**Background**

Machine shops and inspection rooms compare parts with a master by sliding them under a gauge held in a stand. They need a digital dial indicator with a sprung plunger that reads to a micron and survives coolant, oil and chips at the machine. Yearly volume is 30,000.

**Goals**

- Measure over 12.7 mm in steps of 0.001 mm, with an error of 0.005 mm at most.
- Press on the work with 0.5 to 1.8 N over the whole range, in any attitude.
- Show figures at least 9 mm high. Offer zero at any position, millimetres or inches, and on/off, each on its own key.
- Run for 2,000 hours on one battery that any shop sells. The user changes it by undoing two screws at most.
- Cost no more than 20 US dollars to make, assembled.

**Constraints**

- Existing stands clamp an 8 h6 stem and need 18 mm of free length. Existing contact points have an M2.5 x 0.45 thread.
- Case: 65 mm across and 30 mm deep at most, keys included. Overall length: 140 mm at most with the plunger out. Mass: 150 g at most.
- IP65 with all covers closed, in splashes of oil and coolant.
- Readings leave by the customer's data cable, which ends in a micro-B plug with a grip of up to 10.6 x 8.5 mm.
- Loads: 100 N by hand on the plunger at the end of its travel; 5 N sideways at the tip without damage; 0.1 N m when a point is changed. The plunger may be let go from full travel.
- A key pressed with 5 N must not shift the reading by more than one step.

## Design

**1. What the brief loads**

The plunger sees four cases: 100 N against its inner stop, 5 N sideways at the tip, 0.1 N m of twist, and a free snap back. The battery case is a current: a CR2032 holds 220 mAh, so 2,000 hours leave 110 µA on average.

**2. Sensing within 110 µA**

An optical scale needs a lamp. At only 1 mA, it would empty the cell in 220 hours. I choose a capacitive encoder: a comb of 20 teeth at 1.016 mm pitch, etched on a small board, moves 0.2 mm under electrodes etched on the main board. Two etched boards also suit the cost aim better than a glass scale. One step is about a thousandth of a pitch, so the gap must stay even.

**3. One board, one stack**

From the back, the stack is cover, spindle, scale, board, cell, glass and window. The board's underside reads the scale and its top carries the circuit. The case is 25.5 mm deep, or 26.5 over the keys. A separate reader board of 1.6 mm with a 2 mm connector would make that 30.1 mm, over the limit.

**4. Guiding the spindle**

The scale's face lies 6.9 mm above the spindle's axis, so any rocking becomes a reading error. A 4.47 mm spindle in bushes reamed to the top of H7 would have 0.042 mm of play, and a side load that reverses after zeroing would take 2 x 0.0036 = 0.0072 mm. So I grind the spindles larger, in three sizes 0.004 mm apart, and sort them to their bushes. The play is then 0.007 to 0.015 mm, drawn at its greatest as 4.485 in 4.50, and the spindle can tilt either way by that much over the guides' span.

- Both bushes within even a 65 mm case: 0.015 / 65 x 6.9 = 0.0016 mm of error.
- One bush in the stem, the other reaching 5 mm behind the case: the guides span 81 mm, and the error is 0.0013 mm.
- Using up the 140 mm length would add 15 mm of span and gain only 0.0002 mm. I stop at 124.8 mm overall.

Plain phosphor bronze bushes replace a ball cage for cost. The upper one is pressed into the body and reamed in place, since pressing closes only the part in its seat. The lower one, of the same size, is bonded into the stem on a mandrel through both. The mandrel is thicker than the spindle that follows, so they are in line, and the glue has 0.04 mm a side to take up what the seats are out. The spindle is hardened and ground 420 stainless steel. At 5 N sideways, 25 mm ahead of the bush, it bends at 125 / 8.8 = 14 MPa there. At the cross hole that holds the scale's carrier, half of that moment meets about a third of the stiffness, which gives about 20 MPa.

The stem is also hardened 420, since stands clamp it hard. It keeps 0.8 mm of wall over the groove for its seal.

**5. Keeping the scale level**

A zinc carrier is screwed to the spindle. A 2 mm pin stands out sideways from it and runs in a 2.06 mm slot in the body, about 17 mm from the axis. Twisting a point tight with 0.1 N m puts 100 / 17 = 6 N on the pin. Its play tilts the scale's edges by about 0.01 mm.

**6. Force and end stops**

The moving parts weigh 0.2 N and the tightest wiper drags 0.2 N, so the return spring must start above 0.5 + 0.2 + 0.2 = 0.9 N and end below 1.8 - 0.2 - 0.2 = 1.4 N. An extension spring beside the spindle would have to stretch by (0.9 - 0.1) x 13.3 / 0.5 = 21 of the 24 mm that it has there.

So a long compression spring lies round the spindle, between upper bush and carrier: 0.28 mm wire, 5.6 mm across, 20 coils, 0.0208 N/mm. It is 71 mm long when free and 22.3 mm at rest, so it pushes 48.7 x 0.0208 = 1.01 N, and 1.29 N at full travel. There it is still 8.9 mm long, against 6.2 mm with its coils closed.

Inward, the carrier's plate meets a boss in the body. The carrier's M2 screw, tightened to 0.2 N m, clamps with about 0.2 / (0.2 x 0.002) = 500 N. At a friction of 0.15 under its head and in the bore, it holds 150 N against the 100.

Outward, a rubber ring under a washer lands in a 90 degree countersink in the upper bush, which keeps the ring from slipping over the washer. A release brings 1.15 N x 13.3 mm = 15 mJ, and 18 mJ with the point down.

**7. A metal base and a plastic front**

All that affects the reading sits on one A380 aluminium die casting: guide seats, slot, stop and board seats. Zinc would cast as well, but floor and walls alone are about 9 cm³. At 6.7 against 2.7 g/cm³ that adds 36 g, and 120 g becomes 156.

The front is an ABS moulding. It holds window, glass, keys and an inner frame as one module, built apart from the spindle. The glass, 25 x 41.6 mm, carries figures 11 mm high.

**8. Cell and data socket in the sides**

A battery lid in the back would open onto spindle and scale. I put the cell between board and display, in a tray that slides out of one side after two screws. The socket lies behind a cover on the other side. The case has two flats, 49 mm apart, so both covers seal on flat faces.

The socket's recess is 8.8 mm high, for the 8.5 mm grip. With the socket straight on the board, it would leave only 0.3 mm of shell above the seam. A riser of 0.8 mm board under the socket lifts both, and leaves 1.1 mm.

**9. Keeping jets out**

Hard faces meet at each cover, so the parts set the squeeze and not the screwdriver.

| Seal | Free / squeezed, mm | Squeeze |
|---|---|---|
| Shell cord | 1.3 / 1.0 | 23% |
| Back sponge | 1.5 / 1.05 | 30% |
| Port and tray gaskets | 1.25 / 0.9 | 28% |
| Key flanges | 1.2 / 0.85 | 29% |
| Cap's O-ring | 1.0 / 0.8 | 20% |

A soft lip wipes the spindle at the stem's mouth. Lip and back sponge are NBR, which bears oil. The other gaskets and the keys are silicone, which swells in mineral oil.

**10. Making it at 30,000 a year**

- Body: die-cast with side cores, then milled, reamed and tapped. Both guide seats are reamed in line; board seats and locating pegs are milled in one setting.
- Shell, frame, tray, port cover: moulded ABS, with draft and even walls. Shell, frame and tray need slides.
- Carrier: zinc die casting, milled on the scale's face.
- Back cover, cell contacts: stamped.
- Spindle, stem, bushes, cap, contact point: turned. Spindle and stem are hardened and ground, the spindle in three sizes.
- Keys, cord, gaskets, wiper: compression moulded. Back sponge, window and cushion: die-cut.
- Board, scale and socket riser: etched and routed. Return spring: coiled from wire.
- Bought: LCD glass, elastomer connector, carbon pills for the keys, CR2032, carbide ball, O-rings, guide pin, washer and screws, and the board's circuit parts and data socket, which aren't drawn.

**11. Order of assembly**

1. Press stem and upper bush into the body. Ream the upper bush, wash out the chips and gauge it. Bond in a lower bush of its size, and fit the wiper.
2. Press the pin into the carrier, bond on the scale and lay it in the body.
3. Hold the spring squeezed between upper bush and carrier, through the opening in the floor, and slide in a spindle of the bushes' size from the cap's end. Screw on the carrier. Fit buffer, washer and stop screw.
4. Solder contacts and socket riser to the board, screw it down and check the gap to the scale.
5. Build the display module in the upturned shell, lay in the cord and screw the case together from behind.
6. Close the back, then fit tray, port cover, cap and point. Calibrate and test for leaks.

**12. Check against the brief**

- Range: met, about 13.3 mm between stops.
- Step of 0.001 mm: to be tested. Error of 0.005 mm: to be tested. If a side load reverses after zeroing, rocking takes 2 x 0.0013 = 0.0026 mm, which leaves 0.0024 mm for scale and circuit. A stand's clamp may pinch the lower bush, where the least play is 0.007 mm, so the test is done with the stem clamped. The 0.2 mm gap needs a board flat to about 0.05 between its seats.
- Force, 0.5 to 1.8 N: to be tested. With the tightest wiper, by estimate, the point upward presses 1.01 - 0.2 - 0.2 = 0.61 N at the start, and the point down takes 1.29 + 0.2 + 0.2 = 1.69 N at full travel. That leaves 0.11 N either way for the spring's tolerance, for friction in the bushes and for the spring's rubbing on the spindle, which must be measured.
- Figures and keys: met, 11 mm and three keys.
- 2,000 hours: to be tested against 110 µA.
- Cell change: met, two screws.
- Cost: not costed. Etched scale, plain bushes, ABS front and stamped contacts serve it, but parts and assembly must be priced at 30,000 a year against the 20 dollars before release.
- Stem and thread: met, 8 h6 with 20.4 mm free at full diameter, counted from the case's rim; M2.5 x 0.45.
- Size: met, 57.5 mm across, 26.5 deep, 124.8 long.
- Mass: met, about 120 g by estimate.
- IP65 and oil: to be tested. The wiper's rim seals by only 0.3 mm of interference on its diameter. The deck behind the key flanges can sag and ease their squeeze. The silicone seals, the ABS shell and the PC window need a soak in oil and coolant, and any that swells too far or cracks must change its material.
- Data plug: not shown. The recess leaves 0.15 mm above and below a grip of 10.6 x 8.5 mm, but 10% on the thickness of board and riser moves the socket by 0.16 + 0.08 = 0.24 mm. Either both get a closer thickness or the recess gets higher.
- 100 N: to be tested, including the stem's press fit, which this load pulls on.
- 5 N sideways: met. The spindle takes about 20 MPa, and hardened 420 yields at over 1,000. The 1.9 mm neck of the point's stud bends at 5 x 6.25 / 0.673 = 46 MPa. Tightening adds 0.1 / (0.2 x 0.0025) = 200 N, or 70 MPa of tension, and at most 100 / 1.35 = 74 MPa of shear. Together that is about 174 MPa, against about 205 for 304 to yield.
- 0.1 N m: met, 6 N on the pin and 45 N round the carrier's bore, where friction holds 75.
- Release from full travel: to be tested, with oil on the buffer.
- 5 N on a key: to be tested. Board seats lie close to all three keys.

**13. Open points**

Of the tests above, these come first, as they can still change sizes:

- error, with the stem clamped in a stand
- force over the whole travel, in every attitude
- the customer's plug in a socket on its riser, before the shell's mould is cut

design.py (build123d, millimetres) builds the pieces and their assembly, and ends with product, the parts list, where each made piece names the folder of its shop programs. Its other words: bodies: what moves as one, the first standing still; joins: how the copies of a body hold; joints: a tree, each at 0 in the pose drawn; after: joints that move first; stops: copies that meet at the end of a range; springs: their two ends; order: each copy with the way it comes from, and how far; show: about six seconds of the product at work; comes_out: pulls right out; yearly: how many are made in a year; spec: the ratings, loads, sizes and flows of such a product. Part 1 of 2:

FILE: design.py
"""Digital plunger indicator, 12.7 mm x 0.001 mm, IP65, lying on its back with the point toward -x."""
from math import copysign, cos, radians, sin, tan

from build123d import *


# Case: heights count from the back face
CASE_D, FLATS, CASE_H, SEAM_Z, CORNER_R = 57.5, 49, 25.5, 12.9, 1.5
AXIS_Z = 7.5
STROKE = 13.4  # the 12.7 range and 0.7 of overtravel
CASE_SCREWS = [(x, side * y) for x, y in ((-21, 8.3), (18, 13.4)) for side in (-1, 1)]
BACK_SCREW_X, BACK_SCREW_Y = 12.5, 17.7
BACK_SCREWS = [(i * BACK_SCREW_X, j * BACK_SCREW_Y) for i in (-1, 1) for j in (-1, 1)]

# Body and back
BODY_DRAFT, CORE_DRAFT, PAD_DRAFT = 1.5, 2.5, 5  # the wall leans in to leave its die
BODY_WALL, FLOOR_Z, BOSS_X, BOSS_W = 3.8, 4.75, 20.5, 10.6
POST_D, POST_HOLE_D, HEAD_ROOM_D, HEAD_SEAT_Z = 6.4, 2.5, 4.6, 6
LUG_W, FACE_STOCK = 4.6, 0.4
SPIGOT_H, SPIGOT_T, SPIGOT_SPAN, SPIGOT_PLAY = 1, 1.1, 39, 0.1  # the two arcs that centre the shell and carry the frame's feet
SEAT_D, STEM_SEAT_X, CAP_SEAT_X = 7, -28, CASE_D / 2  # both guide seats are 7 H7
RAIL_Y, RAIL_T = 16.8, 2.6  # the rail with the guide slot
SLOT_W, SLOT_CUTTER_D, SLOT_Y = 2.06, 10, 13.8
BACK_T, BACK_INSET, BACK_HOLE_D, BACK_SINK_D = 1.5, 1.6, 2.4, 4.4  # flat back, ISO 15065 countersinks
BACK_THREAD, BACK_PITCH, BACK_TAP, BACK_DRILL = 2, 0.4, 4.6, 6.4
HATCH_X, HATCH_Y, HATCH_L, HATCH_W, HATCH_R = 3.9, -1.8, 32, 14, 2  # opening in the floor; it clears the carrier while the buffer gives
SPONGE_T, SPONGE_GAP, BACK_PAD_D = 1.5, 1.05, 4  # back gasket, free and squeezed, and the pads that the back seats on
CORD_D, GROOVE_INSET, GROOVE_W, GROOVE_H = 1.3, 1.75, 1.6, 1  # shell seal; the rims meet, so the groove alone sets its squeeze
RECESS_Z, SPONGE_HOLE_D = BACK_T + SPONGE_GAP, BACK_PAD_D + 0.4

# Front shell, display and keys
SHELL_DRAFT, RIB_DRAFT, FACE_CHAMFER = 1, 0.6, 0.8
ROOM_D, ROOM_FLATS, ROOF_Z, PLAY = 52.6, 42.4, 24, 0.15  # inside of the shell
SHELL_BOSS_D, CASE_PILOT = 4.4, 1.75
WINDOW_X, WINDOW_L, WINDOW_W, WINDOW_T, WINDOW_R = 1.1, 26.5, 45.4, 0.5, 0.5
VIEW_L, VIEW_W = 17.8, 38.6
LCD_X, LCD_L, LCD_W, LCD_T, LCD_LEDGE, LCD_PLAY = 2, 25, 41.6, 1.8, 2.4, 0.25
CUSHION_X, CUSHION_L, CUSHION_W, CUSHION_R, CUSHION_T, CUSHION_GAP = -8.3, 4, 38, 1, 0.8, 0.5
DIGITS_LIT, DIGIT_X, DIGIT_Y, DIGIT_STEP = 4, -1.1, 2.5, 5.4
DIGIT_H, DIGIT_W, DIGIT_BAR = 11, 4.8, 1.1
ZEBRA_X, ZEBRA_Y, ZEBRA_T, ZEBRA_W, ZEBRA_H, ZEBRA_ROOM = 13.3, -10.6, 1.6, 18, 7.7, 0.2  # squeezed by 10%
LCD_Z = ROOF_Z - LCD_T
DECK_Z, DECK_T, RIB_T, FRAME_PLAY = LCD_Z - CUSHION_GAP, 1, 1.1, 0.25  # display frame
RIB_H, BOARD_CLEAR, FRAME_FOOT_W, FRAME_FOOT_ANGLE = 2.8, 0.3, 6, 42  # the outer feet back the ends of the grey keys' flanges
GATE_FLAT_X = ROOM_D / 2 - 1  # a flat on the deck's rim keeps the gate's stub off the shell
FRAME_SCREWS, FRAME_BOSS_D, CUP_D = [(LCD_X + side * 15.4, 0) for side in (-1, 1)], 3.4, 5.8
KEYS = [(-15.2, 13), (-20.3, 0), (-15.2, -13)]  # units, power, zero
KEY_W, KEY_L, KEY_RISE = 4.4, 8.5, 1
FLANGE_W, FLANGE_T, FLANGE_GAP, WEB_W, WEB_ROOM = 8.2, 1.2, 0.85, 6.2, 1.5
KEY_POST_D, KEY_BORE, KEY_TUBE_D = 3.6, 4.2, 6.6
KEY_TRAVEL, PILL_D, PILL_T = 0.6, 3, 0.5

# Port cover in the near flat, cell tray in the far one
PORT_Z, PORT_L, PORT_H, PORT_SCREW_X = 18.4, 19.7, 8.5, 7  # as high as the plug's grip
DOOR_H, DOOR_T, DOOR_R = 7, 1.3, 0.6  # the tray's plate; the port cover shares all but its height
DOOR_SEAT_Y = 22.2  # floor of both recesses
GASKET_T, GASKET_GAP, BEAD_W = 1.25, 0.9, 0.9  # gaskets, free and squeezed
SLEEVE_D, SLEEVE_L, SLEEVE_HOLE_D = 2.8, 2.4, 3.1  # the gaskets' sleeves round the screws
LAND_L, LAND_Y = 2.4, 2.65  # the covers seat on lands that begin this far above and below each screw
DOOR_Y = DOOR_SEAT_Y + GASKET_GAP
DOOR_HEAD_D, DOOR_SINK_D = 3, 3.4
DOOR_SCREW_D, DOOR_SCREW_L, DOOR_PITCH = 1.6, 7, 0.64
DOOR_PILOT, DOOR_PILOT_L, DOOR_BOSS_W, DOOR_BOSS_L = 1.25, 4.5, 4, 5.4
DOOR_PAD_W = 3.5  # each boss has a pad that bears on the shell's wall, above and below its screw
SOCKET_W, SOCKET_H, SOCKET_DROP = 8.4, 4, 1.4  # USB micro-B, 6.85 x 1.8; drop and riser centre it, so the recess takes a 10.6 x 8.5 grip
RISER_L, RISER_W, RISER_T, RISER_Y = 9, 6.5, 0.8, -16.95  # between the frame's port bosses
TRAY_Z, TRAY_L, TRAY_SCREW_X = 18.5, 31.5, 13.3
TRAY_W, TRAY_H, TRAY_FLOOR, TRAY_RIM = 22.3, 4.3, 1.05, 2.85
TRAY_NECK, TRAY_REACH, TRAY_MOUTH, TRAY_DRAFT, CELL_PLAY = 1.8, 20.8, 14, 0.5, 0.1
NAIL_L, NAIL_W, NAIL_DEPTH = 10, 3.2, 0.8  # the tray's nail nick; the gate's stub lies sunk in it
CELL_D, CELL_T, POLE_D, POLE_T, CELL_Y = 20, 3.2, 17.6, 0.3, 10.8  # IEC CR2032
POCKET_D, POCKET_Y, POCKET_Z = CELL_D + 2 * CELL_PLAY, CELL_Y - DOOR_Y - CELL_PLAY, TRAY_FLOOR - TRAY_H / 2
CELL_TOP, FRAME_Y = DECK_Z - DECK_T, ROOM_FLATS / 2 - FRAME_PLAY
RIB_Z = CELL_TOP - RIB_H
DOOR_BOSSES = [(-FRAME_Y, PORT_Z, PORT_SCREW_X), (FRAME_Y, TRAY_Z, TRAY_SCREW_X)]

# Board, cell contacts and scale
BOARD_D, BOARD_FLATS, BOARD_T, BOARD_HOLE_D = 49.2, 41.8, 1.6, 1.8  # bowed by 0.3% at most
BOARD_TOP = PORT_Z - SOCKET_DROP - RISER_T
BOARD_Z = BOARD_TOP - BOARD_T
BOARD_SCREWS = [(-14.3, 8.7), (14.3, 8.7), (-11.3, -12.5), (6.5, -12.5)]  # close beside the scale's path
BOARD_THREAD, BOARD_PITCH, BOARD_TAP, BOARD_DRILL = 1.6, 0.35, 4.2, 5.2
BOARD_PAD_D, REST_D = 4, 2.4
BOARD_RESTS = [(ZEBRA_X, BOARD_SCREWS[3][1]), (-22.5, 0), (22.5, 0)]  # under the connector, the power key and the far edge
PEGS, PEG_D, PEG_H, PEG_HOLE_D = BACK_SCREWS[::3], 2, 1.3, 2.1  # they line the reader up with the spindle
PILL_Z = BOARD_TOP + KEY_TRAVEL
STRIP_T, STRIP_R = 0.3, 0.9  # contact strip and its bends
FOOT_L, FOOT_W, PLUS_FOOT_L, PLUS_FOOT_W, FOOT_RELIEF = 2.5, 3, 5, 8, 1.8  # soldered feet
LEG_W, LEG_L, LEG_NECK, LEG_HOLE_D, LEG_HOLE_AT = 1, 2.1, 1.4, 1.5, 1.05  # their legs; neck and hole count from the foot's end
MINUS_Y, MINUS_LEAF, MINUS_ANGLE, MINUS_FREE, MINUS_TIP, TIP_ANGLE = 15.5, 11.6, 5, 4, 1.6, 20
PLUS_X, PLUS_H, PLUS_ROOT, PLUS_ARM_L, PLUS_ARM_W, PLUS_ANGLE, PLUS_FREE = 9, 4.1, 2.5, 11, 2.4, 15, 6
PLUS_Y = CELL_Y - ((CELL_D + STRIP_T) / 2 + (PLUS_X - PLUS_ROOT) * sin(radians(PLUS_ANGLE))) / cos(radians(PLUS_ANGLE))
PLUS_LEGS = [(FOOT_W - LEG_W) / 2, (FOOT_W + LEG_W) / 2 - PLUS_FOOT_W]
LEG_HOLES = [*((PLUS_X + x, PLUS_Y - PLUS_FOOT_L - LEG_HOLE_AT) for x in PLUS_LEGS), (0, MINUS_Y + FOOT_L + LEG_HOLE_AT)]
SCALE_PITCH, SCALE_L, SCALE_W, SCALE_T, SCALE_GAP = 1.016, 22, 12, 1, 0.2
SCALE_TEETH, SENDER_Y, SENDER_L, RECEIVER_Y, RECEIVER_W = 20, 2.25, 6.1, -3.6, 3  # electrodes
SCALE_X = BOSS_X - STROKE - SCALE_L / 2
SCALE_Z = BOARD_Z - SCALE_GAP - SCALE_T
BOND = 0.15  # the scale's face is set from the spindle's bore in a jig; the conductive glue earths its screen and takes up the laminate's tolerance
PLATE_Z = SCALE_Z - BOND

# Stem, guides and cap
PRESS, LEAD_L, LEAD_D = 0.02, 0.5, 0.3  # interference and lead-in of pressed seats
GRIP_L = 2  # stem and upper bush have a straight knurl this long next to their shoulders, drawn plain
STEM_D, STEM_L, STEM_CHAMFER = 8, 22, 0.4  # 8 h6 clamping stem of ISO 463
STEM_X = STEM_SEAT_X - STEM_L
SPIGOT_L, STEM_BORE = 7, 5
GUIDE_D, BUSH_D, BUSH_L, BUSH_X = 4.5, 6.2, 6, 2.8  # stem and bush each keep over 0.8 of wall
BUSH_GLUE, BUSH_MOUTH_D = 0.08, 5.1  # the lower bush is bonded on a mandrel through the upper one, so both are in line
BUSH_BORE = GUIDE_D  # the upper bush is reamed to size once pressed in
UPPER_L = 9.15  # it reaches past its boss, so the return spring that bears on it goes in through the hatch
WIPER_X, WIPER_SEAT_D, WIPER_GAP, WIPER_LEAD = 1.4, 6.4, 1.3, 0.15  # the wiper's groove, as wide as the thickest rim, leaves 0.8 of wall
WIPER_D, WIPER_T = WIPER_SEAT_D + 0.3, 1.1  # its rim, free
LIP_D, LIP_ROOT_D, LIP_L, LIP_T = 4.2, 5.35, 0.5, 0.25  # seated, the rim's bore clears the spindle by 0.27 a side, the thickest rim's by 0.05
COLLAR_D, COLLAR_L, RING_D, RING_ROOM, NOSE_L = 8.4, 0.6, 7, 1.5, 5.9  # upper bush, outside the case
VENT_W, VENT_R, NOSE_CHAMFER = 1, 2.6, 0.5
CAP_D, CAP_L, CAP_R, CAP_CHAMFER = 10, 23.8, 0.5, 0.2
CAP_THREAD, CAP_PITCH, CAP_TAP, CAP_DEPTH = 8, 0.75, 7, 23  # M8 x 0.75; only 4.5 turns engage, as the cap bears no working load
CAP_MOUTH_D, CAP_MOUTH_L, CAP_LEAD_D = 8.6, 2.1, 9

# Spindle and what it carries
SPINDLE_D, SPINDLE_X, END_CHAMFER = GUIDE_D - 0.015, -66, 0.1  # drawn with the greatest play; spindles are sorted to their bushes
BUFFER_D, RING_CORD, WASHER_T = 4, 1, 0.5
BUFFER_SEAT_D, BUFFER_GAP = 6.4, 0.6  # a 90 degree countersink in the upper bush keeps the buffer under its washer; the washer's height over it
TAIL_X = CAP_SEAT_X + NOSE_L + BUFFER_GAP
END_THREAD, END_PITCH, END_TAP, END_DRILL = 2.5, 0.45, 6, 8  # M2.5 point thread of ISO 463
POINT_D, POINT_L, KNURL_L, KNURL_TEETH, KNURL_DEPTH, POINT_TIP_D = 5, 5.6, 3.7, 20, 0.2, 3
STUD_L, RELIEF_D, RELIEF_L = 4.5, 1.9, 1.1
BALL_D, BALL_SUNK, POINT_CHAMFER = 2.5, 0.6, 0.2
STAKE_D, STAKE_L = 2.2, 0.3  # the rim as closed over the ball
CARRIER_X, BLOCK_L, BLOCK_W, BLOCK_BACK, PLATE_T = -STROKE / 2, 8, 8, 3.75, 1.5
ARM_L, ARM_W, PIN_D, PIN_L, PIN_Y = 9, 4.6, 2, 14, 4  # guide pin and its arm
CROSS_THREAD, CROSS_PITCH, CROSS_HOLE_D = 2, 0.4, 2.2
PIN_SEAT_D, PIN_PILOT_D = PIN_D - 0.02, 1.5  # the pin is pressed home on the step between them
SPRING_D, SPRING_WIRE, SPRING_COILS, SPRING_FREE = 5.6, 0.28, 20, 71  # a compression spring round the spindle
SPRING_FROM, SPRING_TO = CAP_SEAT_X - UPPER_L, CARRIER_X + BLOCK_L / 2  # from the upper bush to the carrier

ON_BASE = (Align.CENTER, Align.CENTER, Align.MIN)


def outline(inset=0, diameter=CASE_D, flats=FLATS):
    """The case's plan: a circle with two flats."""
    with BuildSketch() as plan:
        Circle(diameter / 2 - inset)
        Rectangle(2 * diameter, flats - 2 * inset, mode=Mode.INTERSECT)
        fillet(plan.vertices().filter_by(lambda v: abs(v.Y) > 1), CORNER_R)
    return plan.sketch


def key_plan(width):
    """A key's oblong, grown or shrunk to this width."""
    with BuildSketch() as plan:
        SlotCenterToCenter(KEY_L - KEY_W, width, rotation=90)
    return plan.sketch


def turned(*profile):
    """A profile of (x, diameter) corners, revolved about x."""
    with BuildPart() as piece:
        with BuildSketch():
            with BuildLine():
                Polyline(*[(x, d / 2) for x, d in profile], close=True)
            make_face()
        revolve(axis=Axis.X)
    return piece.part


def hanging(plan, z, depth, taper):
    """A plan that hangs down from height z and narrows by its draft."""
    with BuildPart() as prism:
        extrude(plan, depth, taper=taper)
    return prism.part.mirror(Plane.XY.offset(z / 2))


def side_plane(y, z):
    """A plane parallel to a flat, looking outward."""
    return Plane((0, y, z), x_dir=(1, 0, 0), z_dir=(0, y, 0))


def seat_cores():
    """What the two side cores leave open: the stem's spot face and the leads for both guide seats."""
    stem = turned((-CASE_D, 0), (-CASE_D, STEM_D + 2), (STEM_SEAT_X, STEM_D + 0.2), (STEM_SEAT_X, SEAT_D - 0.5),
                  (1 - BOSS_X, SEAT_D - 1.3), (1 - BOSS_X, 0))
    cap = turned((BOSS_X - 1, 0), (BOSS_X - 1, SEAT_D - 1.3), (CAP_SEAT_X, SEAT_D - 0.5), (CAP_SEAT_X, 0))
    return [Pos(Z=AXIS_Z) * core for core in (stem, cap)]


def body_room():
    """The hollow of the body, between its bosses, posts and lugs; the board's posts are tied to the nearest of them."""
    units_post, cell_post, zero_post, zebra_post = BOARD_SCREWS
    ties = [(units_post, CASE_SCREWS[1]), (cell_post, CASE_SCREWS[3]), (zero_post, BACK_SCREWS[0]), (zebra_post, (BOSS_X, zebra_post[1])),
            (BACK_SCREWS[2], (BACK_SCREW_X, CASE_SCREWS[2][1])), (BACK_SCREWS[3], CASE_SCREWS[3])]
    with BuildPart() as room:
        with BuildSketch() as plan:
            add(outline(BODY_WALL))
            with Locations((-BOSS_X - 5, 0), (BOSS_X + 5, 0)):
                Rectangle(10, BOSS_W, mode=Mode.SUBTRACT)
            for x, y in CASE_SCREWS:
                SlotCenterPoint((1.3 * x, y), (x, y), POST_D, mode=Mode.SUBTRACT)
            for x, y in BACK_SCREWS:
                SlotCenterPoint((x, 1.3 * y), (x, y), LUG_W, mode=Mode.SUBTRACT)
            for start, end in ties:
                SlotCenterPoint((Vector(start) + Vector(end)) / 2, end, LUG_W, mode=Mode.SUBTRACT)
            add(plan.faces().sort_by(SortBy.AREA)[-1], mode=Mode.REPLACE)
        extrude(amount=SEAM_Z - FLOOR_Z, taper=CORE_DRAFT)
        fillet(room.edges().filter_by_position(Axis.Z, 1, SEAM_Z - FLOOR_Z - 1), 1)
        fillet(room.edges().group_by(Axis.Z)[-1], 0.5)
    return room.part.mirror(Plane.XY.offset(SEAM_Z / 2))


def seal_groove():
    with BuildPart() as groove:
        with BuildSketch(Plane.XY.offset(SEAM_Z)):
            add(outline(GROOVE_INSET - GROOVE_W / 2))
            add(outline(GROOVE_INSET + GROOVE_W / 2), mode=Mode.SUBTRACT)
        extrude(amount=-GROOVE_H)
    return groove.part


def board_seats():
    """The plan of the pads that carry the board; those on the lugs also line up the shell's flats."""
    with BuildSketch() as seats:
        for x, y in BACK_SCREWS:
            SlotCenterPoint((x, 1.3 * y), (x, y), BOARD_PAD_D)
        Rectangle(CASE_D, ROOM_FLATS - 2 * SPIGOT_PLAY, mode=Mode.INTERSECT)
        with Locations(BOARD_SCREWS):
            Circle(BOARD_PAD_D / 2)
        with Locations(BOARD_RESTS):
            Circle(REST_D / 2)
    return seats.sketch


def body_casting():
    floor, rim = Plane.XY.offset(FLOOR_Z), Plane.XY.offset(SEAM_Z)
    with BuildPart() as body:
        add(hanging(outline(), SEAM_Z, SEAM_Z, BODY_DRAFT))
        fillet(body.edges().group_by(Axis.Z)[0], 0.5)
        with Locations(Plane.YZ.offset(CAP_SEAT_X - 1.5)), Locations((0, AXIS_Z)):  # pad under the cap
            Cone(CAP_D / 2 + 0.1, CAP_D / 2, 1.5, align=ON_BASE)
        add([body_room(), seal_groove()], mode=Mode.SUBTRACT)
        with BuildSketch(floor):  # guide rail
            with Locations((0, RAIL_Y)):
                Rectangle(2 * BACK_SCREW_X, RAIL_T)
        extrude(amount=2 * (AXIS_Z - FLOOR_Z) + 0.5, taper=CORE_DRAFT)
        with BuildSketch(rim):  # spigot for the shell
            Circle(ROOM_D / 2 - SPIGOT_PLAY)
            Circle(ROOM_D / 2 - SPIGOT_PLAY - SPIGOT_T, mode=Mode.SUBTRACT)
            Rectangle(CASE_D, SPIGOT_SPAN, mode=Mode.INTERSECT)
        extrude(amount=SPIGOT_H, taper=PAD_DRAFT)
        with BuildSketch(rim):
            add(board_seats())
        extrude(amount=BOARD_Z + FACE_STOCK - SEAM_Z, taper=PAD_DRAFT)
        with Locations([(x, y, BOARD_Z) for x, y in PEGS]):
            Cone(PEG_D / 2 + FACE_STOCK, PEG_D / 2 + FACE_STOCK - 0.1, PEG_H, align=ON_BASE)
        with BuildSketch():  # recess for the back cover
            add(outline(BACK_INSET - 0.25))
        extrude(amount=RECESS_Z, taper=3, mode=Mode.SUBTRACT)
        with Locations([(x, y, BACK_T) for x, y in BACK_SCREWS]):
            Cone(BACK_PAD_D / 2, BACK_PAD_D / 2 + 0.1, SPONGE_GAP, align=ON_BASE)
        with BuildSketch(Plane.XY.offset(RECESS_Z)):
            with Locations((HATCH_X, HATCH_Y)):
                RectangleRounded(HATCH_L, HATCH_W, HATCH_R)
        extrude(amount=FLOOR_Z + 1 - RECESS_Z, taper=3, mode=Mode.SUBTRACT)
        with Locations([(x, y, RECESS_Z) for x, y in CASE_SCREWS]):
            Cone(HEAD_ROOM_D / 2 + 0.15, HEAD_ROOM_D / 2, HEAD_SEAT_Z - RECESS_Z, align=ON_BASE, mode=Mode.SUBTRACT)
        with Locations([(x, y, HEAD_SEAT_Z) for x, y in CASE_SCREWS]):
            Cone(POST_HOLE_D / 2 + 0.3, POST_HOLE_D / 2, SEAM_Z - HEAD_SEAT_Z, align=ON_BASE, mode=Mode.SUBTRACT)
        add(seat_cores(), mode=Mode.SUBTRACT)
    return body.part

def make_body():
    with BuildPart() as body:
        add(body_casting())
        split(bisect_by=Plane.XY.offset(BOARD_Z), keep=Keep.BOTTOM)
        with Locations([(x, y, BOARD_Z) for x, y in PEGS]):
            Cylinder(PEG_D / 2, PEG_H, align=ON_BASE)
        with Locations((0, 0, AXIS_Z)):
            Cylinder(SEAT_D / 2, 2 * CASE_D, rotation=(0, 90, 0), mode=Mode.SUBTRACT)
        with BuildSketch(Plane.XY.offset(AXIS_Z)):  # guide slot
            with Locations((0, SLOT_Y)):
                SlotCenterToCenter(STROKE, SLOT_CUTTER_D)
        extrude(amount=SLOT_W / 2, both=True, mode=Mode.SUBTRACT)
        with Locations([(x, y, BOARD_Z) for x, y in BOARD_SCREWS]):
            Hole(BOARD_THREAD / 2, BOARD_TAP)
            Hole((BOARD_THREAD - BOARD_PITCH) / 2, BOARD_DRILL)
        with Locations([(x, y, BACK_T) for x, y in BACK_SCREWS]):
            Hole(BACK_THREAD / 2, BACK_TAP)
            Hole((BACK_THREAD - BACK_PITCH) / 2, BACK_DRILL)
    return body.part


def shell_room():
    with BuildPart() as room:
        with BuildSketch():
            add(outline(0, ROOM_D, ROOM_FLATS))
        extrude(amount=ROOF_Z - SEAM_Z, taper=RIB_DRAFT)
        fillet(room.edges().group_by(Axis.Z)[-1], 0.4)
    return room.part


def doorway(side, z, length, door_h, screw_x, width, height):
    """The recess for a cover, with its lands and its opening, in the shell's frame."""
    seat = side_plane(side * DOOR_SEAT_Y, z - SEAM_Z)
    with BuildPart() as way:
        with BuildSketch(seat):
            RectangleRounded(length + 2 * PLAY, door_h + 2 * PLAY, DOOR_R + PLAY)
        extrude(amount=FLATS / 2, taper=-SHELL_DRAFT)
        with BuildSketch(seat), GridLocations(2 * screw_x, 2 * LAND_Y + door_h, 2, 2):
            Rectangle(LAND_L, door_h)
        extrude(amount=GASKET_GAP, taper=SHELL_DRAFT, mode=Mode.SUBTRACT)
        with BuildSketch(seat):
            RectangleRounded(width, height, 0.4)
            SlotCenterToCenter(2 * screw_x, SLEEVE_HOLE_D)
        extrude(amount=-2)
    return way.part


def doorways():
    return [doorway(-1, PORT_Z, PORT_L, PORT_H, PORT_SCREW_X, SOCKET_W, SOCKET_H),
            doorway(1, TRAY_Z, TRAY_L, DOOR_H, TRAY_SCREW_X, TRAY_W + 2 * PLAY, TRAY_H + 2 * PLAY)]


def make_front_shell():
    top, roof = Plane.XY.offset(CASE_H - SEAM_Z), Plane.XY.offset(ROOF_Z - SEAM_Z)
    with BuildPart() as shell:
        with BuildSketch():
            add(outline())
        extrude(amount=CASE_H - SEAM_Z, taper=SHELL_DRAFT)
        chamfer(shell.edges().group_by(Axis.Z)[-1], FACE_CHAMFER)
        add(shell_room(), mode=Mode.SUBTRACT)
        with BuildSketch(roof):  # rings that press the key flanges, ribs that locate the glass
            with Locations(KEYS):
                add(key_plan(FLANGE_W + 0.4))
            with Locations((LCD_X, 0)), GridLocations(LCD_L + 2 * LCD_PLAY + RIB_T, 0, 2, 1):
                Rectangle(RIB_T, 29)
        extrude(amount=DECK_Z + FLANGE_GAP - ROOF_Z)
        with BuildSketch(roof):
            with Locations(KEYS):
                add(key_plan(WEB_W + 0.2))
        extrude(amount=-LCD_T, mode=Mode.SUBTRACT)
        for screws, z, boss, pilot in ((CASE_SCREWS, SEAM_Z, SHELL_BOSS_D, CASE_PILOT), (FRAME_SCREWS, RIB_Z + DECK_T, FRAME_BOSS_D, DOOR_PILOT)):
            with Locations([(x, y, z - SEAM_Z) for x, y in screws]):
                Cone(boss / 2, boss / 2 + 0.1, ROOF_Z - z, align=ON_BASE)
                Cone(pilot / 2 + 0.04, pilot / 2 - 0.06, ROOF_Z - z, align=ON_BASE, mode=Mode.SUBTRACT)
        with BuildSketch(top):
            with Locations((WINDOW_X, 0)):
                RectangleRounded(WINDOW_L + 0.2, WINDOW_W + 0.2, WINDOW_R)
        extrude(amount=-WINDOW_T, mode=Mode.SUBTRACT)
        with BuildSketch(roof):
            Rectangle(VIEW_L, VIEW_W)
            with Locations(KEYS):
                add(key_plan(KEY_W + 2 * PLAY))
        extrude(amount=CASE_H - ROOF_Z, mode=Mode.SUBTRACT)
        add(doorways(), mode=Mode.SUBTRACT)
    return shell.part


def clear_of_bosses(plan):
    """A plan with notches for the shell's four bosses."""
    with BuildSketch() as notched:
        add(plan)
        for x, y in CASE_SCREWS:
            SlotCenterPoint((1.2 * x, 1.2 * y), (x, y), SHELL_BOSS_D + 0.6, mode=Mode.SUBTRACT)
    return notched.sketch


def make_display_frame():
    """Screwed into the shell, clear of the board; its feet stand on the body's spigot. Its origin is the deck's underside."""
    deck = clear_of_bosses(outline(FRAME_PLAY, ROOM_D, ROOM_FLATS))
    with BuildSketch() as ribs:
        with GridLocations(TRAY_W + 2 * PLAY + RIB_T, 0, 2, 1):  # guides for the tray
            Rectangle(RIB_T, 2 * FRAME_Y)
        with Locations(KEYS):
            Circle(KEY_TUBE_D / 2)
        for x, y in KEYS:
            with Locations((x, y)):
                Rectangle(-x - TRAY_W / 2 - RIB_T, KEY_BORE + 1, align=(Align.MIN, Align.CENTER))
        with Locations(FRAME_SCREWS):
            Circle(CUP_D / 2)
    with BuildSketch() as feet:  # one beside each key
        with PolarLocations(ROOM_D / 2, 3, 180 - FRAME_FOOT_ANGLE, 2 * FRAME_FOOT_ANGLE, endpoint=True):
            Rectangle(FRAME_FOOT_W, FRAME_FOOT_W)
        Circle(ROOM_D / 2 - FRAME_PLAY, mode=Mode.INTERSECT)
        Circle(ROOM_D / 2 - FRAME_PLAY - RIB_T, mode=Mode.SUBTRACT)
    with BuildSketch() as wall:  # round the connector
        with Locations((ZEBRA_X, ZEBRA_Y)):
            Rectangle(DOOR_BOSS_W, 2 * (FRAME_Y + ZEBRA_Y))
    with BuildPart() as frame:
        extrude(deck, DECK_T)
        split(bisect_by=Plane.YZ.offset(GATE_FLAT_X), keep=Keep.BOTTOM)
        for plan, z in ((ribs, RIB_Z), (feet, SEAM_Z + SPIGOT_H), (wall, BOARD_TOP + BOARD_CLEAR)):
            add(hanging(plan.sketch & deck, 0, CELL_TOP - z, RIB_DRAFT))
        for y, z, x in DOOR_BOSSES:
            add(hanging(door_bosses(y, x) & deck, 0, CELL_TOP - z + DOOR_BOSS_W / 2, RIB_DRAFT))
            with GridLocations(2 * x, 0, 2, 1):
                add(door_pad(y, z))
            with Locations(side_plane(y, z - CELL_TOP)), GridLocations(2 * x, 0, 2, 1):
                add(pilot_pin(), mode=Mode.SUBTRACT)
        with BuildSketch(Plane.XY.offset(BOARD_TOP - CELL_TOP)):
            with Locations((ZEBRA_X, ZEBRA_Y)):
                Rectangle(ZEBRA_T + 2 * ZEBRA_ROOM, ZEBRA_W + 3 * ZEBRA_ROOM)
            with Locations(KEYS):
                Circle(KEY_BORE / 2)
        extrude(amount=DECK_Z - BOARD_TOP, taper=RIB_DRAFT, mode=Mode.SUBTRACT)
        with Locations([(x, y, DECK_T - RIB_H) for x, y in FRAME_SCREWS]):  # cups for the shell's bosses
            Cone(FRAME_BOSS_D / 2 + PLAY, FRAME_BOSS_D / 2 + PLAY + 0.05, RIB_H, align=ON_BASE, mode=Mode.SUBTRACT)
            Hole(DOOR_SCREW_D / 2 + 0.1)
    return frame.part


def door_bosses(y, x):
    """The plan of the two bosses that take a cover's screws."""
    with BuildSketch() as bosses:
        with Locations((0, y - copysign(DOOR_BOSS_L / 2, y))), GridLocations(2 * x, 0, 2, 1):
            Rectangle(DOOR_BOSS_W, DOOR_BOSS_L)
    return bosses.sketch


def door_pad(y, z):
    """It leans with the shell's wall, so a screw clamps cover, wall and boss solid; a ramp on the deck's edge leads it in."""
    foot, root = z - DOOR_BOSS_W / 2, FRAME_Y - RIB_T
    face = [(ROOM_FLATS / 2 - (h - SEAM_Z) * tan(radians(RIB_DRAFT)), h) for h in (foot, CELL_TOP)]
    corners = [(root, foot), *face, (FRAME_Y, DECK_Z), (root, DECK_Z)]
    with BuildPart() as pad:
        with BuildSketch(Plane.YZ):
            Polygon(*[(copysign(out, y), h - CELL_TOP) for out, h in corners], align=None)
        extrude(amount=DOOR_PAD_W / 2, both=True)
    return pad.part


def pilot_pin():
    """The tapered hole that a cover screw cuts its thread in, from the face of its pad."""
    with BuildPart() as pin, Locations((0, 0, FRAME_PLAY)):
        Cone(DOOR_PILOT / 2 - 0.03, DOOR_PILOT / 2 + 0.02, DOOR_PILOT_L, align=(Align.CENTER, Align.CENTER, Align.MAX))
    return pin.part


def make_window():
    with BuildPart() as window:
        with BuildSketch():
            RectangleRounded(WINDOW_L, WINDOW_W, WINDOW_R)
        extrude(amount=WINDOW_T)
    return window.part


def make_cushion():
    with BuildPart() as cushion:
        with BuildSketch():
            RectangleRounded(CUSHION_L, CUSHION_W, CUSHION_R)
        extrude(amount=CUSHION_T)
    return cushion.part


def make_key():
    """30 Shore A. The flange is squeezed between shell and frame and seals; the sloping web returns the key."""
    web_h = (WEB_W - KEY_W) / 2
    with BuildPart() as key:
        extrude(key_plan(KEY_W), CASE_H + KEY_RISE - DECK_Z)
        fillet(key.edges().group_by(Axis.Z)[-1], 0.6)
        extrude(key_plan(FLANGE_W), FLANGE_T)
        extrude(Pos(Z=FLANGE_T) * key_plan(WEB_W), web_h, taper=45)
        extrude(key_plan(WEB_W + 0.8), WEB_ROOM, taper=45, mode=Mode.SUBTRACT)
        with Locations((0, 0, PILL_Z + PILL_T - DECK_Z)):
            Cylinder(KEY_POST_D / 2, ROOF_Z - PILL_Z, align=ON_BASE)
    return key.part


def door_plate(length, height, screw_x):
    with BuildPart() as plate:
        with BuildSketch():
            RectangleRounded(length, height, DOOR_R)
        extrude(amount=DOOR_T)
        fillet(plate.edges().group_by(Axis.Z)[-1], 0.2)
        with Locations((-screw_x, 0, DOOR_T), (screw_x, 0, DOOR_T)):
            CounterSinkHole(DOOR_SCREW_D / 2 + 0.1, DOOR_SINK_D / 2, counter_sink_angle=90)
    return plate.part


def make_port_cover():
    return door_plate(PORT_L, PORT_H, PORT_SCREW_X)


def make_cell_tray():
    """Its origin is the middle of the plate's inner face. Neck and tongue taper; the floor stays level, so their tops fall by twice the draft."""
    top, rim, fall = TRAY_H / 2, TRAY_RIM - TRAY_H / 2, tan(radians(2 * TRAY_DRAFT))
    with BuildPart() as tray:
        with BuildSketch(Plane.XY.offset(-top)) as tongue:
            Trapezoid(TRAY_W, TRAY_REACH, 90 - TRAY_DRAFT, rotation=180, align=(Align.CENTER, Align.MIN))
            chamfer(tongue.vertices().group_by(Axis.Y)[0], 3)
            with Locations((0, -TRAY_NECK - 1)):  # way for the minus contact
                Trapezoid(FOOT_W + 2.4, TRAY_REACH, 90 - TRAY_DRAFT, align=(Align.CENTER, Align.MAX), mode=Mode.SUBTRACT)
        extrude(amount=TRAY_H)
        with BuildSketch(Plane.YZ):
            Polygon((0, -top), (0, top), (-TRAY_NECK, top - fall * TRAY_NECK), (-TRAY_NECK, rim),
                    (-TRAY_REACH, rim - fall * (TRAY_REACH - TRAY_NECK)), (-TRAY_REACH, -top), align=None)
        extrude(amount=TRAY_W, both=True, mode=Mode.INTERSECT)
        with Locations((0, POCKET_Y, POCKET_Z)):  # the cell's pocket, open toward the plus contact
            Cone(POCKET_D / 2, POCKET_D / 2 + fall * TRAY_H, TRAY_H, align=ON_BASE, mode=Mode.SUBTRACT)
            Box(TRAY_MOUTH, CELL_D, TRAY_H, align=(Align.CENTER, Align.MAX, Align.MIN), mode=Mode.SUBTRACT)
        add(door_plate(TRAY_L, DOOR_H, TRAY_SCREW_X), rotation=(-90, 0, 0))
        with Locations((0, DOOR_T, 0)):
            Box(NAIL_L, 2 * NAIL_DEPTH, NAIL_W, mode=Mode.SUBTRACT)
        with Locations((0, -DOOR_Y)):  # the plate's ends follow the case
            Cylinder(CASE_D / 2, 2 * DOOR_H, mode=Mode.INTERSECT)
    return tray.part


def door_gasket(screw_x, width, height):
    """30 Shore A. The rim seals on the shell; the sleeves seal on the frame, round the screws' blind holes."""
    with BuildPart() as gasket:
        with BuildSketch():
            RectangleRounded(width + 2 * BEAD_W, height + 2 * BEAD_W, BEAD_W)
            SlotCenterToCenter(2 * screw_x, SLEEVE_HOLE_D + 2 * BEAD_W)
            Rectangle(width, height, mode=Mode.SUBTRACT)
        extrude(amount=GASKET_T)
        with GridLocations(2 * screw_x, 0, 2, 1):
            Cylinder(SLEEVE_D / 2, SLEEVE_L, align=ON_BASE)
            Hole(DOOR_SCREW_D / 2)
    return gasket.part


def make_port_gasket():
    return door_gasket(PORT_SCREW_X, SOCKET_W, SOCKET_H)


def make_tray_gasket():
    return door_gasket(TRAY_SCREW_X, TRAY_W, TRAY_H)


def make_shell_seal():
    path = outline(GROOVE_INSET).wire()
    with BuildPart() as seal:
        with BuildSketch(Plane(path @ 0, z_dir=path % 0)):
            Circle(CORD_D / 2)
        sweep(path=path)
    return seal.part


def make_back_cover():
    with BuildPart() as cover:
        extrude(outline(BACK_INSET), -BACK_T)
        with Locations(BACK_SCREWS):
            CounterSinkHole(BACK_HOLE_D / 2, BACK_SINK_D / 2, counter_sink_angle=90)
    return cover.part


def make_back_gasket():
    with BuildPart() as gasket:
        with BuildSketch():
            add(outline(BACK_INSET))
            with Locations((HATCH_X, HATCH_Y)):
                RectangleRounded(HATCH_L, HATCH_W, HATCH_R, mode=Mode.SUBTRACT)
            with Locations(BACK_SCREWS):
                Circle(SPONGE_HOLE_D / 2, mode=Mode.SUBTRACT)
        extrude(amount=SPONGE_T)
    return gasket.part


def make_stem():
    end, seat, spigot = STEM_L + SPIGOT_L, BUSH_X + BUSH_L, SEAT_D + PRESS
    return turned((0, BUSH_D + 2 * WIPER_LEAD), (0, STEM_D - 2 * STEM_CHAMFER), (2 * STEM_CHAMFER, STEM_D), (STEM_L, STEM_D), (STEM_L, spigot),
                  (end - LEAD_L, spigot), (end, spigot - LEAD_D), (end, STEM_BORE), (seat, STEM_BORE), (seat, BUSH_D),
                  (WIPER_X + WIPER_GAP, BUSH_D), (WIPER_X + WIPER_GAP, WIPER_SEAT_D), (WIPER_X, WIPER_SEAT_D), (WIPER_X, BUSH_D), (LEAD_L, BUSH_D))


def make_lower_bush():
    seat = BUSH_D - BUSH_GLUE
    return turned((0, GUIDE_D), (0, seat), (BUSH_L - LEAD_L, seat), (BUSH_L, seat - LEAD_D), (BUSH_L, BUSH_MOUTH_D),
                  (BUSH_L - (BUSH_MOUTH_D - GUIDE_D) / 2, GUIDE_D))


def make_upper_bush():
    """Its origin is the collar's face on the body."""
    seat, thread_x = SEAT_D + PRESS, COLLAR_L + RING_ROOM
    with BuildPart() as bush:
        add(turned((-UPPER_L, BUSH_BORE), (-UPPER_L, seat - LEAD_D), (LEAD_L - UPPER_L, seat), (0, seat), (0, COLLAR_D),
                   (COLLAR_L, COLLAR_D), (COLLAR_L, RING_D), (thread_x, RING_D), (thread_x, CAP_THREAD),
                   (NOSE_L - NOSE_CHAMFER, CAP_THREAD), (NOSE_L, CAP_THREAD - 2 * NOSE_CHAMFER), (NOSE_L, BUFFER_SEAT_D),
                   (NOSE_L - (BUFFER_SEAT_D - BUSH_BORE) / 2, BUSH_BORE)))
        Box(3 * SPIGOT_L, VENT_R, VENT_W, align=(Align.CENTER, Align.MIN, Align.CENTER), mode=Mode.SUBTRACT)  # vents the cap, on the unloaded side
    return bush.part


def make_wiper():
    """60 Shore A. The rim springs into the stem's groove and seals on its outside diameter; the lip points outward and drags under 0.1 N, 0.2 N at its tightest."""
    rim, root, lip, tip = WIPER_D / 2, LIP_ROOT_D / 2, LIP_D / 2, WIPER_T + LIP_L
    with BuildPart() as wiper:
        with BuildSketch(Plane.XZ):
            Polygon((rim, 0), (rim, WIPER_T), (root + LIP_T, WIPER_T), (lip + LIP_T, tip), (lip, tip), (root, WIPER_T), (root, 0), align=None)
        revolve(axis=Axis.Z)
    return wiper.part


def make_cap():
    """Smooth, and only run down by hand to the body: its O-ring seals in the bore and keeps it from working loose."""
    core = CAP_THREAD - CAP_PITCH
    with BuildPart() as cap:
        add(turned((0, CAP_LEAD_D), (0, CAP_D - 2 * CAP_CHAMFER), (CAP_CHAMFER, CAP_D), (CAP_L, CAP_D), (CAP_L, 0), (CAP_DEPTH, 0),
                   (CAP_DEPTH, core), (CAP_TAP, core), (CAP_TAP, CAP_THREAD), (CAP_MOUTH_L, CAP_THREAD), (CAP_MOUTH_L, CAP_MOUTH_D),
                   (LEAD_L, CAP_MOUTH_D)))
        fillet(cap.edges().sort_by(Axis.X)[-1], CAP_R)
    return cap.part


def make_spindle():
    """Its origin is on its axis, at the middle of the case."""
    core = END_THREAD - END_PITCH
    end = [(END_DRILL, 0), (END_DRILL, core), (END_TAP, core), (END_TAP, END_THREAD), (0, END_THREAD),
           (0, SPINDLE_D - 2 * END_CHAMFER), (END_CHAMFER, SPINDLE_D)]
    with BuildPart() as spindle:
        add(turned(*[(SPINDLE_X + x, d) for x, d in end], *[(TAIL_X - x, d) for x, d in reversed(end)]))
        with Locations((CARRIER_X, 0)):
            Hole(CROSS_THREAD / 2)
    return spindle.part

def make_contact_point(mouth=STAKE_D):
    """Its origin is the shoulder that seats on the spindle."""
    floor = BALL_SUNK + BALL_D / 2 - POINT_L
    with BuildPart() as point:
        add(turned((floor, 0), (floor, BALL_D), (STAKE_L - POINT_L, BALL_D), (-POINT_L, mouth), (-POINT_L, POINT_TIP_D),
                   (-KNURL_L, POINT_D), (-POINT_CHAMFER, POINT_D), (0, POINT_D - 2 * POINT_CHAMFER), (0, RELIEF_D), (RELIEF_L, RELIEF_D),
                   (RELIEF_L, END_THREAD), (STUD_L - 0.3, END_THREAD), (STUD_L, RELIEF_D), (STUD_L, 0)))
        with BuildSketch(Plane.YZ):  # straight knurl
            with PolarLocations(POINT_D / 2, KNURL_TEETH):
                RegularPolygon(KNURL_DEPTH, 4)
        extrude(amount=-POINT_L, mode=Mode.SUBTRACT)
    return point.part


def carrier_core():
    return turned((-BLOCK_L / 2 - 1, 0), (-BLOCK_L / 2 - 1, GUIDE_D - 0.4), (BLOCK_L / 2, GUIDE_D - 1.1), (BLOCK_L / 2, 0))


def carrier_casting():
    """Its origin is where the spindle's axis meets the guide pin's."""
    under = PLATE_Z - PLATE_T - AXIS_Z
    with BuildSketch() as block:
        RectangleRounded(BLOCK_L, BLOCK_W, 0.8)
    with BuildSketch() as arm:
        RectangleRounded(ARM_W, ARM_L, 0.6, align=(Align.CENTER, Align.MIN))
    with BuildPart() as carrier:
        with BuildSketch(Plane.XY.offset(under)):
            with Locations((SCALE_X - CARRIER_X, 0)):
                RectangleRounded(SCALE_L, SCALE_W, 1)
        extrude(amount=PLATE_T + FACE_STOCK, taper=BODY_DRAFT)
        add(hanging(block.sketch, under, under + BLOCK_BACK, BODY_DRAFT))
        add(hanging(arm.sketch, under, under + ARM_W / 2, BODY_DRAFT))
        add(carrier_core(), mode=Mode.SUBTRACT)
    return carrier.part


def make_scale_carrier():
    with BuildPart() as carrier:
        add(carrier_casting())
        split(bisect_by=Plane.XY.offset(PLATE_Z - AXIS_Z), keep=Keep.BOTTOM)
        with Locations(Plane.YZ):
            Hole(GUIDE_D / 2 + 0.01)  # slips over the largest spindle
        with Locations(side_plane(ARM_L, 0)):
            Hole(PIN_SEAT_D / 2, ARM_L - PIN_Y)
            Hole(PIN_PILOT_D / 2, ARM_L)
        Cylinder(CROSS_HOLE_D / 2, BLOCK_BACK, rotation=(180, 0, 0), align=ON_BASE, mode=Mode.SUBTRACT)
    return carrier.part


def make_scale():
    with BuildPart() as strip:
        Box(SCALE_L - 0.2, SCALE_W, SCALE_T, align=ON_BASE)
    return strip.part


def bent_strip(line, thickness, radius, width):
    """Strip along a middle line of (y, z) corners."""
    with BuildPart() as strip:
        with BuildLine(Plane.YZ) as middle:
            FilletPolyline(*line, radius=radius + thickness / 2)
        with BuildSketch(Plane.XZ.offset(-line[0][0])), Locations((0, line[0][1])):
            Rectangle(width, thickness)
        sweep(path=middle.wire())
    return strip.part


def leg(foot):
    """From a foot of this length, down through the board."""
    return bent_strip([(foot, STRIP_T / 2), (foot + LEG_NECK, STRIP_T / 2), (foot + LEG_NECK, -LEG_L)], STRIP_T, STRIP_R, LEG_W)


def make_minus_contact():
    """As it sits under the cell; free, its leaf stands MINUS_FREE degrees higher. It presses 1.1 N."""
    crest = (-MINUS_LEAF * cos(radians(MINUS_ANGLE)), STRIP_T / 2 + MINUS_LEAF * sin(radians(MINUS_ANGLE)))
    tip = (crest[0] - MINUS_TIP * cos(radians(TIP_ANGLE)), crest[1] - MINUS_TIP * sin(radians(TIP_ANGLE)))
    with BuildPart() as contact:
        add([bent_strip([(FOOT_L, STRIP_T / 2), (0, STRIP_T / 2), crest, tip], STRIP_T, STRIP_R, FOOT_W), leg(FOOT_L)])
    return contact.part


def make_plus_contact():
    """As it sits on the can's rim, pressing 1.3 N. A cell put in upside down meets both contacts with its can, and gives no voltage."""
    tip = (-PLUS_ROOT - PLUS_ARM_L * cos(radians(PLUS_ANGLE)), PLUS_ARM_L * sin(radians(PLUS_ANGLE)))
    with BuildPart() as contact:
        with BuildSketch(), Locations((FOOT_W / 2, -FOOT_RELIEF)):
            Rectangle(PLUS_FOOT_W, PLUS_FOOT_L - FOOT_RELIEF, align=Align.MAX)
        extrude(amount=STRIP_T)
        with Locations([(x, 0) for x in PLUS_LEGS]):
            add(leg(PLUS_FOOT_L), rotation=(0, 0, 180))
        add(bent_strip([(-FOOT_RELIEF, STRIP_T / 2), (0, STRIP_T / 2), (0, PLUS_H)], STRIP_T, STRIP_R, FOOT_W))
        with BuildLine(Plane.XY.offset(PLUS_H)) as arm:
            FilletPolyline((0, 0), (-PLUS_ROOT, 0), tip, radius=STRIP_R + STRIP_T / 2)
        with BuildSketch(Plane.YZ), Locations((0, PLUS_H)):
            Rectangle(STRIP_T, PLUS_ARM_W, align=(Align.CENTER, Align.MAX))
        sweep(path=arm.wire())
    return contact.part


def make_board():
    with BuildPart() as board:
        with BuildSketch():
            add(clear_of_bosses(outline(0, BOARD_D, BOARD_FLATS)))
            with Locations((0, -FRAME_Y)):  # clears the frame's port bosses and the socket's flared lip
                with GridLocations(2 * PORT_SCREW_X, 0, 2, 1):
                    RectangleRounded(DOOR_BOSS_W + 2 * BOARD_CLEAR, 2 * (DOOR_BOSS_L + BOARD_CLEAR), 0.8, mode=Mode.SUBTRACT)
                Rectangle(2 * PORT_SCREW_X, 1.1, mode=Mode.SUBTRACT)
        extrude(amount=BOARD_T)
        for places, d in ((BOARD_SCREWS, BOARD_HOLE_D), (PEGS, PEG_HOLE_D), (LEG_HOLES, LEG_HOLE_D)):
            with Locations(places):
                Hole(d / 2)
    return board.part


def make_socket_riser():
    """It lifts the data socket. The plated half-holes along its edges, soldered to the board, are left off."""
    with BuildPart() as riser:
        Box(RISER_L, RISER_W, RISER_T, align=ON_BASE)
    return riser.part


def make_spring():
    """Squeezed as fitted. It pushes 1.01 N at rest and 1.29 N at full travel."""
    return ring(SPRING_D - 2 * SPRING_WIRE, SPRING_D, SPRING_FROM - SPRING_TO)


def ring(bore, outside, length):
    with BuildPart() as piece:
        Cylinder(outside / 2, length, align=ON_BASE)
        Hole(bore / 2)
    return piece.part


# Bought parts

def make_lcd():
    """The connector under one edge and the cushion under the other press it into its pocket in the shell's roof."""
    with BuildPart() as glass:
        Box(LCD_L, LCD_W, LCD_T, align=ON_BASE)
        with Locations((LCD_L / 2, 0)):  # the contacts lie under the front plate's ledge
            Box(2 * LCD_LEDGE, LCD_W, LCD_T, mode=Mode.SUBTRACT)
    return glass.part


def make_lcd_segments():
    """The segments that are dark at a reading of zero."""
    def bar(length, rotation):
        a, b = length / 2 - 0.15, DIGIT_BAR / 2
        return Rot(Z=rotation) * Polygon((-a, 0), (b - a, -b), (a - b, -b), (a, 0), (a - b, b), (b - a, b), align=None)

    tall, wide = DIGIT_H - DIGIT_BAR, DIGIT_W - DIGIT_BAR
    upright, level = bar(tall / 2, 0), bar(wide, 90)
    with BuildPart() as segments:
        with BuildSketch():
            with Locations([(0, -i * DIGIT_STEP) for i in range(DIGITS_LIT)]):
                with GridLocations(tall / 2, wide, 2, 2):
                    add(upright)
                with GridLocations(tall, 0, 2, 1):
                    add(level)
            with Locations((-tall / 2, -DIGIT_STEP / 2)):
                Rectangle(0.9, 0.6)
        extrude(amount=0.05)
    return segments.part


def make_connector():
    return Box(ZEBRA_T, ZEBRA_W, ZEBRA_H)


def make_pill():
    return Cylinder(PILL_D / 2, PILL_T, align=ON_BASE)


def make_cell_can():
    with BuildPart() as can:
        Cylinder(CELL_D / 2, CELL_T - POLE_T, align=ON_BASE)
        fillet(can.edges(), 0.4)
    return can.part


def make_cell_insulator():
    with BuildPart() as insulator, Locations((0, 0, CELL_T - POLE_T)):
        add(ring(POLE_D, 18.5, 0.1))
    return insulator.part


def make_cell_pole():
    with BuildPart() as pole:
        with Locations((0, 0, CELL_T - POLE_T)):
            Cylinder(POLE_D / 2, POLE_T, align=ON_BASE)
        fillet(pole.edges().sort_by(Axis.Z)[-1], 0.15)
    return pole.part


def make_ball():
    return Sphere(BALL_D / 2)


def make_o_ring(bore):
    return Torus((bore + RING_CORD) / 2, RING_CORD / 2)


def make_guide_pin():
    with BuildPart() as pin:
        Cylinder(PIN_D / 2, PIN_L, align=ON_BASE)
        chamfer(pin.edges().filter_by(GeomType.CIRCLE), 0.2)
    return pin.part


def make_screw(d, length, head_d, head_h=0, sink_d=0):
    """A cross-recessed screw: a pan head of this height, or a head for this countersink."""
    with BuildPart() as screw:
        Cylinder(d / 2, length, rotation=(180, 0, 0), align=ON_BASE)
        chamfer(screw.edges().sort_by(Axis.Z)[0], d / 8)
        if head_h:
            Cylinder(head_d / 2, head_h, align=ON_BASE)
            fillet(screw.edges().sort_by(Axis.Z)[-1], head_h / 2)
        else:
            Cone(sink_d / 2, d / 2, (sink_d - d) / 2, rotation=(180, 0, 0), align=ON_BASE)
            Cylinder(head_d / 2, 3 * length, mode=Mode.INTERSECT)
        for plane in (Plane.XZ, Plane.YZ):
            with BuildSketch(plane), Locations((0, head_h)):
                Trapezoid(0.65 * head_d, d / 2, 45, rotation=180, align=(Align.CENTER, Align.MIN))
            extrude(amount=d / 7, both=True, mode=Mode.SUBTRACT)
    return screw.part


if __name__ == "__main__":
    OVER, TO_X, TO_NEAR, TO_FAR = (180, 0, 0), (0, 90, 0), (90, 0, 0), (-90, 0, 0)
    key, pill = make_key(), make_pill()
    case_screw, back_screw = make_screw(2.2, 13, 4.2, 1.8), make_screw(BACK_THREAD, 5, 3.8, sink_d=BACK_SINK_D)
    cross_screw, door_screw = make_screw(CROSS_THREAD, 4, 4, 1.6), make_screw(DOOR_SCREW_D, DOOR_SCREW_L, DOOR_HEAD_D, sink_d=DOOR_SINK_D)
    small_screw, head_y = make_screw(BOARD_THREAD, 5, 3.2, 1.3), DOOR_Y + DOOR_T
    assembly = Compound(children=[
        Location() * make_body(),  # Body-1
        Location((0, 0, SEAM_Z)) * make_front_shell(),  # Front shell-1
        Location((0, 0, SEAM_Z - GROOVE_H / 2)) * make_shell_seal(),  # Shell seal-1
        Location((0, 0, 0), OVER) * make_back_cover(),  # Back cover-1
        Location((0, 0, BACK_T)) * make_back_gasket(),  # Back gasket-1
        *[Location((x, y, 0), OVER) * back_screw for x, y in BACK_SCREWS],  # Back screw
        *[Location((x, y, HEAD_SEAT_Z), OVER) * case_screw for x, y in CASE_SCREWS],  # Case screw
        Location((WINDOW_X, 0, CASE_H - WINDOW_T)) * make_window(),  # Window-1
        Location((CUSHION_X, 0, (DECK_Z + LCD_Z - CUSHION_T) / 2)) * make_cushion(),  # Cushion-1
        Location((LCD_X, 0, LCD_Z)) * make_lcd(),  # LCD glass-1
        Location((DIGIT_X, DIGIT_Y, ROOF_Z)) * make_lcd_segments(),  # LCD segments-1
        Location((ZEBRA_X, ZEBRA_Y, (BOARD_TOP + LCD_Z + LCD_T / 2) / 2)) * make_connector(),  # Elastomer connector-1
        Location((0, 0, CELL_TOP)) * make_display_frame(),  # Display frame-1
        *[Location((x, y, RIB_Z), OVER) * small_screw for x, y in FRAME_SCREWS],  # Frame screw
        *[Location((x, y, DECK_Z)) * key for x, y in KEYS[::2]],  # Grey key
        Location((*KEYS[1], DECK_Z)) * key,  # Red key-1
        *[Location((x, y, PILL_Z)) * pill for x, y in KEYS],  # Carbon pill
        Location((0, 0, BOARD_Z)) * make_board(),  # Board-1
        Location((0, RISER_Y, BOARD_TOP)) * make_socket_riser(),  # Socket riser-1
        *[Location((x, y, BOARD_TOP)) * small_screw for x, y in BOARD_SCREWS],  # Board screw
        Location((0, MINUS_Y, BOARD_TOP)) * make_minus_contact(),  # Minus contact-1
        Location((PLUS_X, PLUS_Y, BOARD_TOP)) * make_plus_contact(),  # Plus contact-1
        Location((0, CELL_Y, CELL_TOP), OVER) * make_cell_can(),  # Cell can-1
        Location((0, CELL_Y, CELL_TOP), OVER) * make_cell_insulator(),  # Cell insulator-1
        Location((0, CELL_Y, CELL_TOP), OVER) * make_cell_pole(),  # Cell pole-1
        Location((0, DOOR_Y, TRAY_Z)) * make_cell_tray(),  # Cell tray-1
        Location((0, DOOR_Y, TRAY_Z), TO_NEAR) * make_tray_gasket(),  # Tray gasket-1
        *[Location((x, head_y, TRAY_Z), TO_FAR) * door_screw for x in (-TRAY_SCREW_X, TRAY_SCREW_X)],  # Tray screw
        Location((0, -DOOR_Y, PORT_Z), TO_NEAR) * make_port_cover(),  # Port cover-1
        Location((0, -DOOR_Y, PORT_Z), TO_FAR) * make_port_gasket(),  # Port gasket-1
